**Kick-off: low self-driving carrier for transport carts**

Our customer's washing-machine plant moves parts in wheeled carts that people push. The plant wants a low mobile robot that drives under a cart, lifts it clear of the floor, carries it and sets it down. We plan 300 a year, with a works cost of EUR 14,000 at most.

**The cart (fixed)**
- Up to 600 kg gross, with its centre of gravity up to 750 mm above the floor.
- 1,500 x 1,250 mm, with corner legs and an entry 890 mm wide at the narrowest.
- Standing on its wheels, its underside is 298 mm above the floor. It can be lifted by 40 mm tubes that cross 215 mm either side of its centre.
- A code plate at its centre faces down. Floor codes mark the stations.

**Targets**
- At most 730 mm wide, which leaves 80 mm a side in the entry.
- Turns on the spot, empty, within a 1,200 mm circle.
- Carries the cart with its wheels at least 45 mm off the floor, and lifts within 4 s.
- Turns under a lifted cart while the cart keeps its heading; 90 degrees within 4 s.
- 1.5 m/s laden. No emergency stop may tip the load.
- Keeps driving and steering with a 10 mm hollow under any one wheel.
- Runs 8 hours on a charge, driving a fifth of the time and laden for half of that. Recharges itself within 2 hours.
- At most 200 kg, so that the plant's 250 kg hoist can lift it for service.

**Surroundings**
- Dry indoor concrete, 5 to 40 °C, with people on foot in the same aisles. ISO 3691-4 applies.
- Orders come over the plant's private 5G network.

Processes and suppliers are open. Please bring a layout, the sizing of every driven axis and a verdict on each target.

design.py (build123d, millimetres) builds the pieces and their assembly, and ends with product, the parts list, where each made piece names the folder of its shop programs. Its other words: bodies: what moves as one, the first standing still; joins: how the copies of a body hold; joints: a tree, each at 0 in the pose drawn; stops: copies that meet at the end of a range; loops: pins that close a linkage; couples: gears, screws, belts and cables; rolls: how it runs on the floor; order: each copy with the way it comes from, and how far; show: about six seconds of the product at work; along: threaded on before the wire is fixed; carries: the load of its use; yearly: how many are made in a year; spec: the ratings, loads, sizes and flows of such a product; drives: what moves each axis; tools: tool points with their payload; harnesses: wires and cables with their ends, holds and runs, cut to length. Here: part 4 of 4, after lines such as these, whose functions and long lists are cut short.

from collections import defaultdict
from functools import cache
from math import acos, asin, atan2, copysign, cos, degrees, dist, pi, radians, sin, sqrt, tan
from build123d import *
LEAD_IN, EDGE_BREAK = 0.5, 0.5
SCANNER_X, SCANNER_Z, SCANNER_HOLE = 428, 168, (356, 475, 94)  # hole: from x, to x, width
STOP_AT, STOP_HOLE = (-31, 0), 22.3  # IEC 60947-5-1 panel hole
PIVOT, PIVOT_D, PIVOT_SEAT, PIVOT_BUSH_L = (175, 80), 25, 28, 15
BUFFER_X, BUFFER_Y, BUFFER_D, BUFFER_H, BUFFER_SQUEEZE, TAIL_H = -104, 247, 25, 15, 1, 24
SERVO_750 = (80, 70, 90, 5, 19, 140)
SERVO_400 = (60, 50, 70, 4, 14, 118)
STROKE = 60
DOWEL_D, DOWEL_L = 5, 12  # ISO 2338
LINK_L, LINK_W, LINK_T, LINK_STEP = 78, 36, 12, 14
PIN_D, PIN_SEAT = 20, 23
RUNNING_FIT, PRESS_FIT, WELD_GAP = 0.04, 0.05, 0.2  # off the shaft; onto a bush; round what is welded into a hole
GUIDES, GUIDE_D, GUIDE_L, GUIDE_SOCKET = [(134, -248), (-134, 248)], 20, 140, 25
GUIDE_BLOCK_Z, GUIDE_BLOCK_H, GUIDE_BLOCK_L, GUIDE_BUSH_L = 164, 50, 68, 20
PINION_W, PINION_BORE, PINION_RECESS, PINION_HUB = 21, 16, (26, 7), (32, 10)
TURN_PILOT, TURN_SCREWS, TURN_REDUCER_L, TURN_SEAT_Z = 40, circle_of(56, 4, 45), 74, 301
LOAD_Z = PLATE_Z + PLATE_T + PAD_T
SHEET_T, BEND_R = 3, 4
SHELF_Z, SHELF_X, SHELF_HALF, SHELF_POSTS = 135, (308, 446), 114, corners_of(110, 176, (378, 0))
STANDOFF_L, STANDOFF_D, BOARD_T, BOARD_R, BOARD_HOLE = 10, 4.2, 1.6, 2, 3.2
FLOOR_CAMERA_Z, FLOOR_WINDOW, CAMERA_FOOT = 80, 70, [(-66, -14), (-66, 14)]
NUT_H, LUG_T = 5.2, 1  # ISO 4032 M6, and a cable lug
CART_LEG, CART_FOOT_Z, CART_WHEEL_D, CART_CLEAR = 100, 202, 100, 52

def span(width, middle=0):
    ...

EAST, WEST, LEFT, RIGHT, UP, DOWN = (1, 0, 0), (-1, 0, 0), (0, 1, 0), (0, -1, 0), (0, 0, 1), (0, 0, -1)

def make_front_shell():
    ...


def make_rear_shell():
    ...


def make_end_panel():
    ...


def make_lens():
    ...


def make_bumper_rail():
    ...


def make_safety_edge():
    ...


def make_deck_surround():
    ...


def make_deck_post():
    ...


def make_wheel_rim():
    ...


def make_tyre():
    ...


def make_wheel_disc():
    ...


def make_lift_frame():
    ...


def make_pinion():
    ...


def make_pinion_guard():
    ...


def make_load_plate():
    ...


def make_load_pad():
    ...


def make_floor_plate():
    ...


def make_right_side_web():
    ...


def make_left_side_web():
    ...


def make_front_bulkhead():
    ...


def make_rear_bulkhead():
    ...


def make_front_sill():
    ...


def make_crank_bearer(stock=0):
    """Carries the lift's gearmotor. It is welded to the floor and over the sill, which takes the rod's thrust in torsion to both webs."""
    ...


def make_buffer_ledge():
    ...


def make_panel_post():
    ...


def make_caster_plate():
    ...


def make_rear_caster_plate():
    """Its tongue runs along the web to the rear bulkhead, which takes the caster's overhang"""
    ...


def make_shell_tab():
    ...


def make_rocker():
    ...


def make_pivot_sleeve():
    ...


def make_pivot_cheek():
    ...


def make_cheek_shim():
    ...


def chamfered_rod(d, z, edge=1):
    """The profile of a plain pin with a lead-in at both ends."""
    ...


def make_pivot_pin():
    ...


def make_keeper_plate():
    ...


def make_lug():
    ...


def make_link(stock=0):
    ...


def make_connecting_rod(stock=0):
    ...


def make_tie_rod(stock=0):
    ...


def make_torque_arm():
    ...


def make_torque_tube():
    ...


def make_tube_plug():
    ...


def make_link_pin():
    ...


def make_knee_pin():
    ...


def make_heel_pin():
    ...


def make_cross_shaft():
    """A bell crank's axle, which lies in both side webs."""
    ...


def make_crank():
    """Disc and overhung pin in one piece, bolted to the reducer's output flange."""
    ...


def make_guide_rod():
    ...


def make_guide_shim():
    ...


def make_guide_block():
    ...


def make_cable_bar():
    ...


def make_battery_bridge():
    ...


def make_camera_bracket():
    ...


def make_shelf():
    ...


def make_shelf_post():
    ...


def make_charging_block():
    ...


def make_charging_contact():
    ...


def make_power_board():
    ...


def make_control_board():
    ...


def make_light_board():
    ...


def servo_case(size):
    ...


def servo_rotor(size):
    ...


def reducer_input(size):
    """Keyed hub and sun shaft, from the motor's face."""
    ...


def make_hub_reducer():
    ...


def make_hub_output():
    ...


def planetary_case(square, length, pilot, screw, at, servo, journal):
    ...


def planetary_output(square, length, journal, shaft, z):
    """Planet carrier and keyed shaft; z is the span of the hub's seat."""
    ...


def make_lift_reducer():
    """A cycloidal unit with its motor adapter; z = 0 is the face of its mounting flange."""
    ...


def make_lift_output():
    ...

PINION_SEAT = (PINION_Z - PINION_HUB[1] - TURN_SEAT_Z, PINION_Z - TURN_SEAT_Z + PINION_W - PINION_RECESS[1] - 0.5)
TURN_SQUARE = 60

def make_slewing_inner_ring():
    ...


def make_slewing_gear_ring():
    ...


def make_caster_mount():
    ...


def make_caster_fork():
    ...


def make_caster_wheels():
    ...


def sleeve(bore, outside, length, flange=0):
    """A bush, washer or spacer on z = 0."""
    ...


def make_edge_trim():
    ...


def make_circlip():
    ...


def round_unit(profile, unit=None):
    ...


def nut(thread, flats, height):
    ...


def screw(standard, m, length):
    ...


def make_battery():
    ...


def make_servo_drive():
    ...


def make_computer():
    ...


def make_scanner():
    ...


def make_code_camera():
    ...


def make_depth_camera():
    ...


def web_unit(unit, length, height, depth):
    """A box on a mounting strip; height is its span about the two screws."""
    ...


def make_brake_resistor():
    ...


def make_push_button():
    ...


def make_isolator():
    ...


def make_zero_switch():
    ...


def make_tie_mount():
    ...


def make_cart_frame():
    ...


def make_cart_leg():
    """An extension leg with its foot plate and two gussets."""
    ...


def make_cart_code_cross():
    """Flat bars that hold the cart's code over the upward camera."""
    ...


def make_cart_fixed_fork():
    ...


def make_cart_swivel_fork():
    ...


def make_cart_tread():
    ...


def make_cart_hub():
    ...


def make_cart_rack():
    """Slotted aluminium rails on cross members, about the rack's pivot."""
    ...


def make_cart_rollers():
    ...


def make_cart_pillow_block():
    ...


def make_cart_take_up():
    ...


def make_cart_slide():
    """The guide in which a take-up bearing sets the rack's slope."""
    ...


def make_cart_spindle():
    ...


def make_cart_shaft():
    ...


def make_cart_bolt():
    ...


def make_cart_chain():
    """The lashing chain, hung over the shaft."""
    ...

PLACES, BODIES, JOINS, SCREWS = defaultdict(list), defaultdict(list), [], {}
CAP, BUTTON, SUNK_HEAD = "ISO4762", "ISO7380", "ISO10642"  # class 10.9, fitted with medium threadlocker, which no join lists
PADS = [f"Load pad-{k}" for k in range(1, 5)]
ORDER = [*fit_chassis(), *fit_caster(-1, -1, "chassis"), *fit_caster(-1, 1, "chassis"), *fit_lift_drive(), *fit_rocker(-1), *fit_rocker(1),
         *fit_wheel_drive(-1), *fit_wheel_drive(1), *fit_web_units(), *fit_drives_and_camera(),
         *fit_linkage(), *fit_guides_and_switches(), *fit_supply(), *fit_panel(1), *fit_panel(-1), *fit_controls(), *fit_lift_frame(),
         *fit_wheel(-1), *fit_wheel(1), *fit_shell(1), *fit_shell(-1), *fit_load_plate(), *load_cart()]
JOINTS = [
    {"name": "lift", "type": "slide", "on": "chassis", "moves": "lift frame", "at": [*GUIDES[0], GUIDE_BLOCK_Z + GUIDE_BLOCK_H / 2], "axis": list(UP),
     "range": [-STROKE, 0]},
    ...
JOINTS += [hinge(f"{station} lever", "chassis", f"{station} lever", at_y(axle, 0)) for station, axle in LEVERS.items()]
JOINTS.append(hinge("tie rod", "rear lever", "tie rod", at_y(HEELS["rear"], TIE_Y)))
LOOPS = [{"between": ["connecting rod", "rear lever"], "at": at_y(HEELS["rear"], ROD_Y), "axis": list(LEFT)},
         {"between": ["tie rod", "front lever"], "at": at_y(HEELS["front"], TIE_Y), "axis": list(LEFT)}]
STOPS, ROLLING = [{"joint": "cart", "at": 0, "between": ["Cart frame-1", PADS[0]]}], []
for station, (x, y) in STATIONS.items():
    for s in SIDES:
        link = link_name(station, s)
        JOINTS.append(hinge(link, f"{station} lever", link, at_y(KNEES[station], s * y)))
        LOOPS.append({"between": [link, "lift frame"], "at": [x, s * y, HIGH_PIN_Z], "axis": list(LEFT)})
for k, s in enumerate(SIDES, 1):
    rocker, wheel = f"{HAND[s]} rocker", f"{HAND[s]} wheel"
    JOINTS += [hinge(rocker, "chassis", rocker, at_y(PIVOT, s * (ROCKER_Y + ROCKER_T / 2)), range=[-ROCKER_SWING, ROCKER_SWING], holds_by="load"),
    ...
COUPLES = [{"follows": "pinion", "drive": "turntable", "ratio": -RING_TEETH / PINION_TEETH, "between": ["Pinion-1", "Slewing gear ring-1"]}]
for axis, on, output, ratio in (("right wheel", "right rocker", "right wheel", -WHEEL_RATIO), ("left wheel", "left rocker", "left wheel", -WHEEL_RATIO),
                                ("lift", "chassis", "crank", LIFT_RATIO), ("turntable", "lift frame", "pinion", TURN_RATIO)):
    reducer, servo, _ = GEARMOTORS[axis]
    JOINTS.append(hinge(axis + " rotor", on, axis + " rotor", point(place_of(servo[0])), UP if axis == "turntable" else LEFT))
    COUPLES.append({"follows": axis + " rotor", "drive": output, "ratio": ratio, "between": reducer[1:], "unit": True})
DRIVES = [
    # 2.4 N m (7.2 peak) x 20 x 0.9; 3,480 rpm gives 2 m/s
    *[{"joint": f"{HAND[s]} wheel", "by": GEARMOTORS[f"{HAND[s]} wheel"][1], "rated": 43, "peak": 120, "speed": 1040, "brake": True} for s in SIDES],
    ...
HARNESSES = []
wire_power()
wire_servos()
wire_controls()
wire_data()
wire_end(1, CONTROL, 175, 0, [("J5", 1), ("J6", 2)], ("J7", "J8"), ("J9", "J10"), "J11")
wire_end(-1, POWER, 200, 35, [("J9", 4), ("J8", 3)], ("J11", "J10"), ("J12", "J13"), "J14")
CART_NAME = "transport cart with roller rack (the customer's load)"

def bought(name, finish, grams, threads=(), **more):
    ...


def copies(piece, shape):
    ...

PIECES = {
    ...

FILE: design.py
    "Cart tread": bought(CART_NAME, "#5e1c1a plastic", 150, prop=True),
    "Cart rack": bought(CART_NAME, "#dfe2e0 paint", 19000, prop=True),
    "Cart rollers": bought(CART_NAME, "#b9b8a0 plastic", 900, prop=True),
    "Cart pillow block": bought(CART_NAME, "#1d4655 paint", 800, prop=True),
    "Cart slide": bought(CART_NAME, "#dfe2e0 paint", 800, prop=True),
    "Cart take-up": bought(CART_NAME, "#1d4655 paint", 900, prop=True),
    "Cart spindle": bought(CART_NAME, "blackened steel", 320, prop=True),
    "Cart shaft": bought(CART_NAME, "steel", 4000, prop=True),
    "Cart chain": bought(CART_NAME, "#3d3628 paint", 550, prop=True),
    "Cart bolt": bought(CART_NAME, "blackened steel", 20, prop=True),
}

if __name__ == "__main__":
    assembly = Compound(children=[
        *copies("Front shell", make_front_shell()),  # Front shell
        *copies("Rear shell", make_rear_shell()),  # Rear shell
        *copies("End panel", make_end_panel()),  # End panel
        *copies("Deck surround", make_deck_surround()),  # Deck surround
        *copies("Lens", make_lens()),  # Lens
        *copies("Bumper rail", make_bumper_rail()),  # Bumper rail
        *copies("Deck post", make_deck_post()),  # Deck post
        *copies("Wheel rim", make_wheel_rim()),  # Wheel rim
        *copies("Tyre", make_tyre()),  # Tyre
        *copies("Wheel disc", make_wheel_disc()),  # Wheel disc
        *copies("Lift frame", make_lift_frame()),  # Lift frame
        *copies("Pinion", make_pinion()),  # Pinion
        *copies("Pinion guard", make_pinion_guard()),  # Pinion guard
        *copies("Load plate", make_load_plate()),  # Load plate
        *copies("Load pad", make_load_pad()),  # Load pad
        *copies("Floor plate", make_floor_plate()),  # Floor plate
        *copies("Right side web", make_right_side_web()),  # Right side web
        *copies("Left side web", make_left_side_web()),  # Left side web
        *copies("Front bulkhead", make_front_bulkhead()),  # Front bulkhead
        *copies("Rear bulkhead", make_rear_bulkhead()),  # Rear bulkhead
        *copies("Front sill", make_front_sill()),  # Front sill
        *copies("Buffer ledge", make_buffer_ledge()),  # Buffer ledge
        *copies("Panel post", make_panel_post()),  # Panel post
        *copies("Caster plate", make_caster_plate()),  # Caster plate
        *copies("Rear caster plate", make_rear_caster_plate()),  # Rear caster plate
        *copies("Shell tab", make_shell_tab()),  # Shell tab
        *copies("Rocker", make_rocker()),  # Rocker
        *copies("Pivot sleeve", make_pivot_sleeve()),  # Pivot sleeve
        *copies("Cheek shim", make_cheek_shim()),  # Cheek shim
        *copies("Pivot cheek", make_pivot_cheek()),  # Pivot cheek
        *copies("Pivot pin", make_pivot_pin()),  # Pivot pin
        *copies("Keeper plate", make_keeper_plate()),  # Keeper plate
        *copies("Lug", make_lug()),  # Lug
        *copies("Link", make_link()),  # Link
        *copies("Torque arm", make_torque_arm()),  # Torque arm
        *copies("Torque tube", make_torque_tube()),  # Torque tube
        *copies("Tube plug", make_tube_plug()),  # Tube plug
        *copies("Crank bearer", make_crank_bearer()),  # Crank bearer
        *copies("Connecting rod", make_connecting_rod()),  # Connecting rod
        *copies("Tie rod", make_tie_rod()),  # Tie rod
        *copies("Link pin", make_link_pin()),  # Link pin
        *copies("Knee pin", make_knee_pin()),  # Knee pin
        *copies("Heel pin", make_heel_pin()),  # Heel pin
        *copies("Cross shaft", make_cross_shaft()),  # Cross shaft
        *copies("Crank", make_crank()),  # Crank
        *copies("Guide rod", make_guide_rod()),  # Guide rod
        *copies("Guide block", make_guide_block()),  # Guide block
        *copies("Guide shim", make_guide_shim()),  # Guide shim
        *copies("Cable bar", make_cable_bar()),  # Cable bar
        *copies("Battery bridge", make_battery_bridge()),  # Battery bridge
        *copies("Camera bracket", make_camera_bracket()),  # Camera bracket
        *copies("Shelf", make_shelf()),  # Shelf
        *copies("Shelf post", make_shelf_post()),  # Shelf post
        *copies("Charging block", make_charging_block()),  # Charging block
        *copies("Charging contact", make_charging_contact()),  # Charging contact
        *copies("Power board", make_power_board()),  # Power board
        *copies("Control board", make_control_board()),  # Control board
        *copies("Light board", make_light_board()),  # Light board
        *copies("Servo 750", servo_case(SERVO_750)),  # Servo 750
        *copies("Servo 750 rotor", servo_rotor(SERVO_750)),  # Servo 750 rotor
        *copies("Servo 400", servo_case(SERVO_400)),  # Servo 400
        *copies("Servo 400 rotor", servo_rotor(SERVO_400)),  # Servo 400 rotor
        *copies("Hub reducer", make_hub_reducer()),  # Hub reducer
        *copies("Hub reducer input", reducer_input(SERVO_750)),  # Hub reducer input
        *copies("Hub reducer output", make_hub_output()),  # Hub reducer output
        *copies("Lift reducer", make_lift_reducer()),  # Lift reducer
        *copies("Lift reducer input", reducer_input(SERVO_750)),  # Lift reducer input
        *copies("Lift reducer output", make_lift_output()),  # Lift reducer output
        *copies("Turn reducer", planetary_case(TURN_SQUARE, TURN_REDUCER_L, TURN_PILOT, 5, TURN_SCREWS, SERVO_400, 22)),  # Turn reducer
        *copies("Turn reducer input", reducer_input(SERVO_400)),  # Turn reducer input
        *copies("Turn reducer output", planetary_output(TURN_SQUARE, TURN_REDUCER_L, 22, PINION_BORE, PINION_SEAT)),  # Turn reducer output
        *copies("Slewing inner ring", make_slewing_inner_ring()),  # Slewing inner ring
        *copies("Slewing gear ring", make_slewing_gear_ring()),  # Slewing gear ring
        *copies("Caster mount", make_caster_mount()),  # Caster mount
        *copies("Caster fork", make_caster_fork()),  # Caster fork
        *copies("Caster wheels", make_caster_wheels()),  # Caster wheels
        *copies("Pivot bush", sleeve(PIVOT_D, PIVOT_SEAT + PRESS_FIT, PIVOT_BUSH_L, 35)),  # Pivot bush
        *copies("Link bush", sleeve(PIN_D, PIN_SEAT + PRESS_FIT, LINK_T, 30)),  # Link bush
        *copies("Guide bush", sleeve(GUIDE_D, PIN_SEAT + PRESS_FIT, GUIDE_BUSH_L)),  # Guide bush
        *copies("Floor glass", round_unit(chamfered_rod(FLOOR_WINDOW + 14, (0, 4)))),  # Floor glass
        *copies("Edge trim", make_edge_trim()),  # Edge trim
        *copies("Circlip", make_circlip()),  # Circlip
        *copies("Pinion washer", sleeve(5.3, 25, 1.5)),  # Pinion washer
        *copies("Rocker buffer", round_unit([(0, -6), (6, -6), (6, 0), (BUFFER_D, 0), (BUFFER_D, BUFFER_H, 2), (0, BUFFER_H)])),  # Rocker buffer
        *copies("Battery", make_battery()),  # Battery
        *copies("Isolator", make_isolator()),  # Isolator

        *copies("Servo drive", make_servo_drive()),  # Servo drive
        *copies("Computer", make_computer()),  # Computer
        *copies("Safety controller", web_unit("Safety controller", 90, (-80, 20), 45)),  # Safety controller
        *copies("Converter", web_unit("Converter", 80, span(62), 35)),  # Converter
        *copies("Brake resistor", make_brake_resistor()),  # Brake resistor
        *copies("Radio", web_unit("Radio", 60, span(40), 32)),  # Radio
        *copies("Sounder", web_unit("Sounder", 44, span(40), 24)),  # Sounder
        *copies("Scanner", make_scanner()),  # Scanner
        *copies("Scanner spacer", sleeve(4.3, 10, SCANNER_Z - SHELF_Z - SHEET_T)),  # Scanner spacer
        *copies("Code camera", make_code_camera()),  # Code camera
        *copies("Depth camera", make_depth_camera()),  # Depth camera
        *copies("Lift switch", round_unit([(0, 0), (12, 0), (12, 32), (7, 35), (0, 35)])),  # Lift switch
        *copies("Switch nut", nut(12, 17, 4)),  # Switch nut
        *copies("Zero switch", make_zero_switch()),  # Zero switch
        *copies("Stop button", round_unit([(0, -36), (22, -36), (22, 0), (27, 0), (27, 9), (32, 10), (32, 23, 5), (0, 24)], "Stop button")),  # Stop button
        *copies("Stop legend", sleeve(STOP_HOLE, 50, 1.5)),  # Stop legend
        *copies("Panel nut M22", nut(22, 27, 5)),  # Panel nut M22
        *copies("Push button", make_push_button()),  # Push button
        *copies("Start button", make_push_button()),  # Start button
        *copies("Release button", make_push_button()),  # Release button
        *copies("Panel nut M16", nut(16, 19, 3)),  # Panel nut M16
        *copies("Safety edge", make_safety_edge()),  # Safety edge
        *copies("Tie mount", make_tie_mount()),  # Tie mount
        *copies("Standoff", sleeve(3, STANDOFF_D, STANDOFF_L)),  # Standoff
        *copies("Dowel", round_unit(chamfered_rod(DOWEL_D, (0, DOWEL_L), LEAD_IN))),  # Dowel
        *copies("Rail screw", screw(BUTTON, 5, 12)),  # Rail screw
        *copies("Camera nut", nut(4, 7, 3.2)),  # Camera nut
        *copies("Contact nut", nut(6, 10, NUT_H)),  # Contact nut
        *copies("Lens screw", round_unit([(0, -9.5), (0.6, -9.5), (2.9, -7.2), (2.9, 0), (5.5, 0), (5.5, 2.4, 1), (0, 2.4)])),  # Lens screw
        *copies("Countersunk screw M8x20", screw(*SCREWS["Countersunk screw M8x20"])),  # Countersunk screw M8x20
        *copies("Cap screw M4x12", screw(*SCREWS["Cap screw M4x12"])),  # Cap screw M4x12
        *copies("Cap screw M4x16", screw(*SCREWS["Cap screw M4x16"])),  # Cap screw M4x16
        *copies("Cap screw M4x20", screw(*SCREWS["Cap screw M4x20"])),  # Cap screw M4x20
        *copies("Cap screw M5x10", screw(*SCREWS["Cap screw M5x10"])),  # Cap screw M5x10
        *copies("Cap screw M5x12", screw(*SCREWS["Cap screw M5x12"])),  # Cap screw M5x12
        *copies("Cap screw M5x16", screw(*SCREWS["Cap screw M5x16"])),  # Cap screw M5x16
        *copies("Cap screw M6x20", screw(*SCREWS["Cap screw M6x20"])),  # Cap screw M6x20
        *copies("Cap screw M6x25", screw(*SCREWS["Cap screw M6x25"])),  # Cap screw M6x25
        *copies("Cap screw M6x40", screw(*SCREWS["Cap screw M6x40"])),  # Cap screw M6x40
        *copies("Cap screw M8x20", screw(*SCREWS["Cap screw M8x20"])),  # Cap screw M8x20
        *copies("Cap screw M8x25", screw(*SCREWS["Cap screw M8x25"])),  # Cap screw M8x25
        *copies("Cap screw M8x30", screw(*SCREWS["Cap screw M8x30"])),  # Cap screw M8x30
        *copies("Button screw M3x6", screw(*SCREWS["Button screw M3x6"])),  # Button screw M3x6
        *copies("Button screw M4x8", screw(*SCREWS["Button screw M4x8"])),  # Button screw M4x8
        *copies("Button screw M4x10", screw(*SCREWS["Button screw M4x10"])),  # Button screw M4x10
        *copies("Button screw M4x12", screw(*SCREWS["Button screw M4x12"])),  # Button screw M4x12
        *copies("Button screw M4x40", screw(*SCREWS["Button screw M4x40"])),  # Button screw M4x40
        *copies("Button screw M5x8", screw(*SCREWS["Button screw M5x8"])),  # Button screw M5x8
        *copies("Button screw M5x12", screw(*SCREWS["Button screw M5x12"])),  # Button screw M5x12
        *copies("Button screw M5x16", screw(*SCREWS["Button screw M5x16"])),  # Button screw M5x16
        *copies("Button screw M5x30", screw(*SCREWS["Button screw M5x30"])),  # Button screw M5x30
        *copies("Cart frame", make_cart_frame()),  # Cart frame
        *copies("Cart leg", make_cart_leg()),  # Cart leg
        *copies("Cart code cross", make_cart_code_cross()),  # Cart code cross
        *copies("Cart swivel fork", make_cart_swivel_fork()),  # Cart swivel fork
        *copies("Cart fixed fork", make_cart_fixed_fork()),  # Cart fixed fork
        *copies("Cart hub", make_cart_hub()),  # Cart hub
        *copies("Cart tread", make_cart_tread()),  # Cart tread
        *copies("Cart rack", make_cart_rack()),  # Cart rack
        *copies("Cart rollers", make_cart_rollers()),  # Cart rollers
        *copies("Cart pillow block", make_cart_pillow_block()),  # Cart pillow block
        *copies("Cart slide", make_cart_slide()),  # Cart slide
        *copies("Cart take-up", make_cart_take_up()),  # Cart take-up
        *copies("Cart spindle", make_cart_spindle()),  # Cart spindle
        *copies("Cart shaft", make_cart_shaft()),  # Cart shaft
        *copies("Cart chain", make_cart_chain()),  # Cart chain
        *copies("Cart bolt", make_cart_bolt()),  # Cart bolt
    ])

SET_DOWN = [{"move": {"lift": -CART_CLEAR}, "seconds": 1.7}, {"move": {"lift": -STROKE, "cart": STROKE - CART_CLEAR}, "seconds": 0.3}]
PICK_UP = [{"move": {"lift": -CART_CLEAR, "cart": 0}, "seconds": 0.3}, {"move": {"lift": 0}, "seconds": 1.7}]

product = {
    "name": "Latent lifting carrier 600 kg",
    "yearly": 300,
    "pieces": PIECES,
    "bodies": dict(BODIES),
    "joins": JOINS,
    "joints": JOINTS,
    "loops": LOOPS,
    "stops": STOPS,
    "couples": COUPLES,
    "drives": DRIVES,
    "rolls": {"along": list(EAST), "wheels": ROLLING},  # it also steers and turns on the spot by its wheels' difference
    "tools": [{"on": "Load plate-1", "at": [0, 0, LOAD_Z], "payload_kg": 600}],
    "carries": [{"on": PADS, "newtons": 5900}],
    "order": ORDER,
    "harnesses": HARNESSES,
    "show": [{"light": True, "seconds": 0.3}, *SET_DOWN, *PICK_UP, {"move": {"roll": 700}, "seconds": 1.2}, {"move": {"turntable": 90}, "seconds": 1.5}],
    "spec": {"grams": 160000, "volts": 51.2, "run_hours": 8},
}
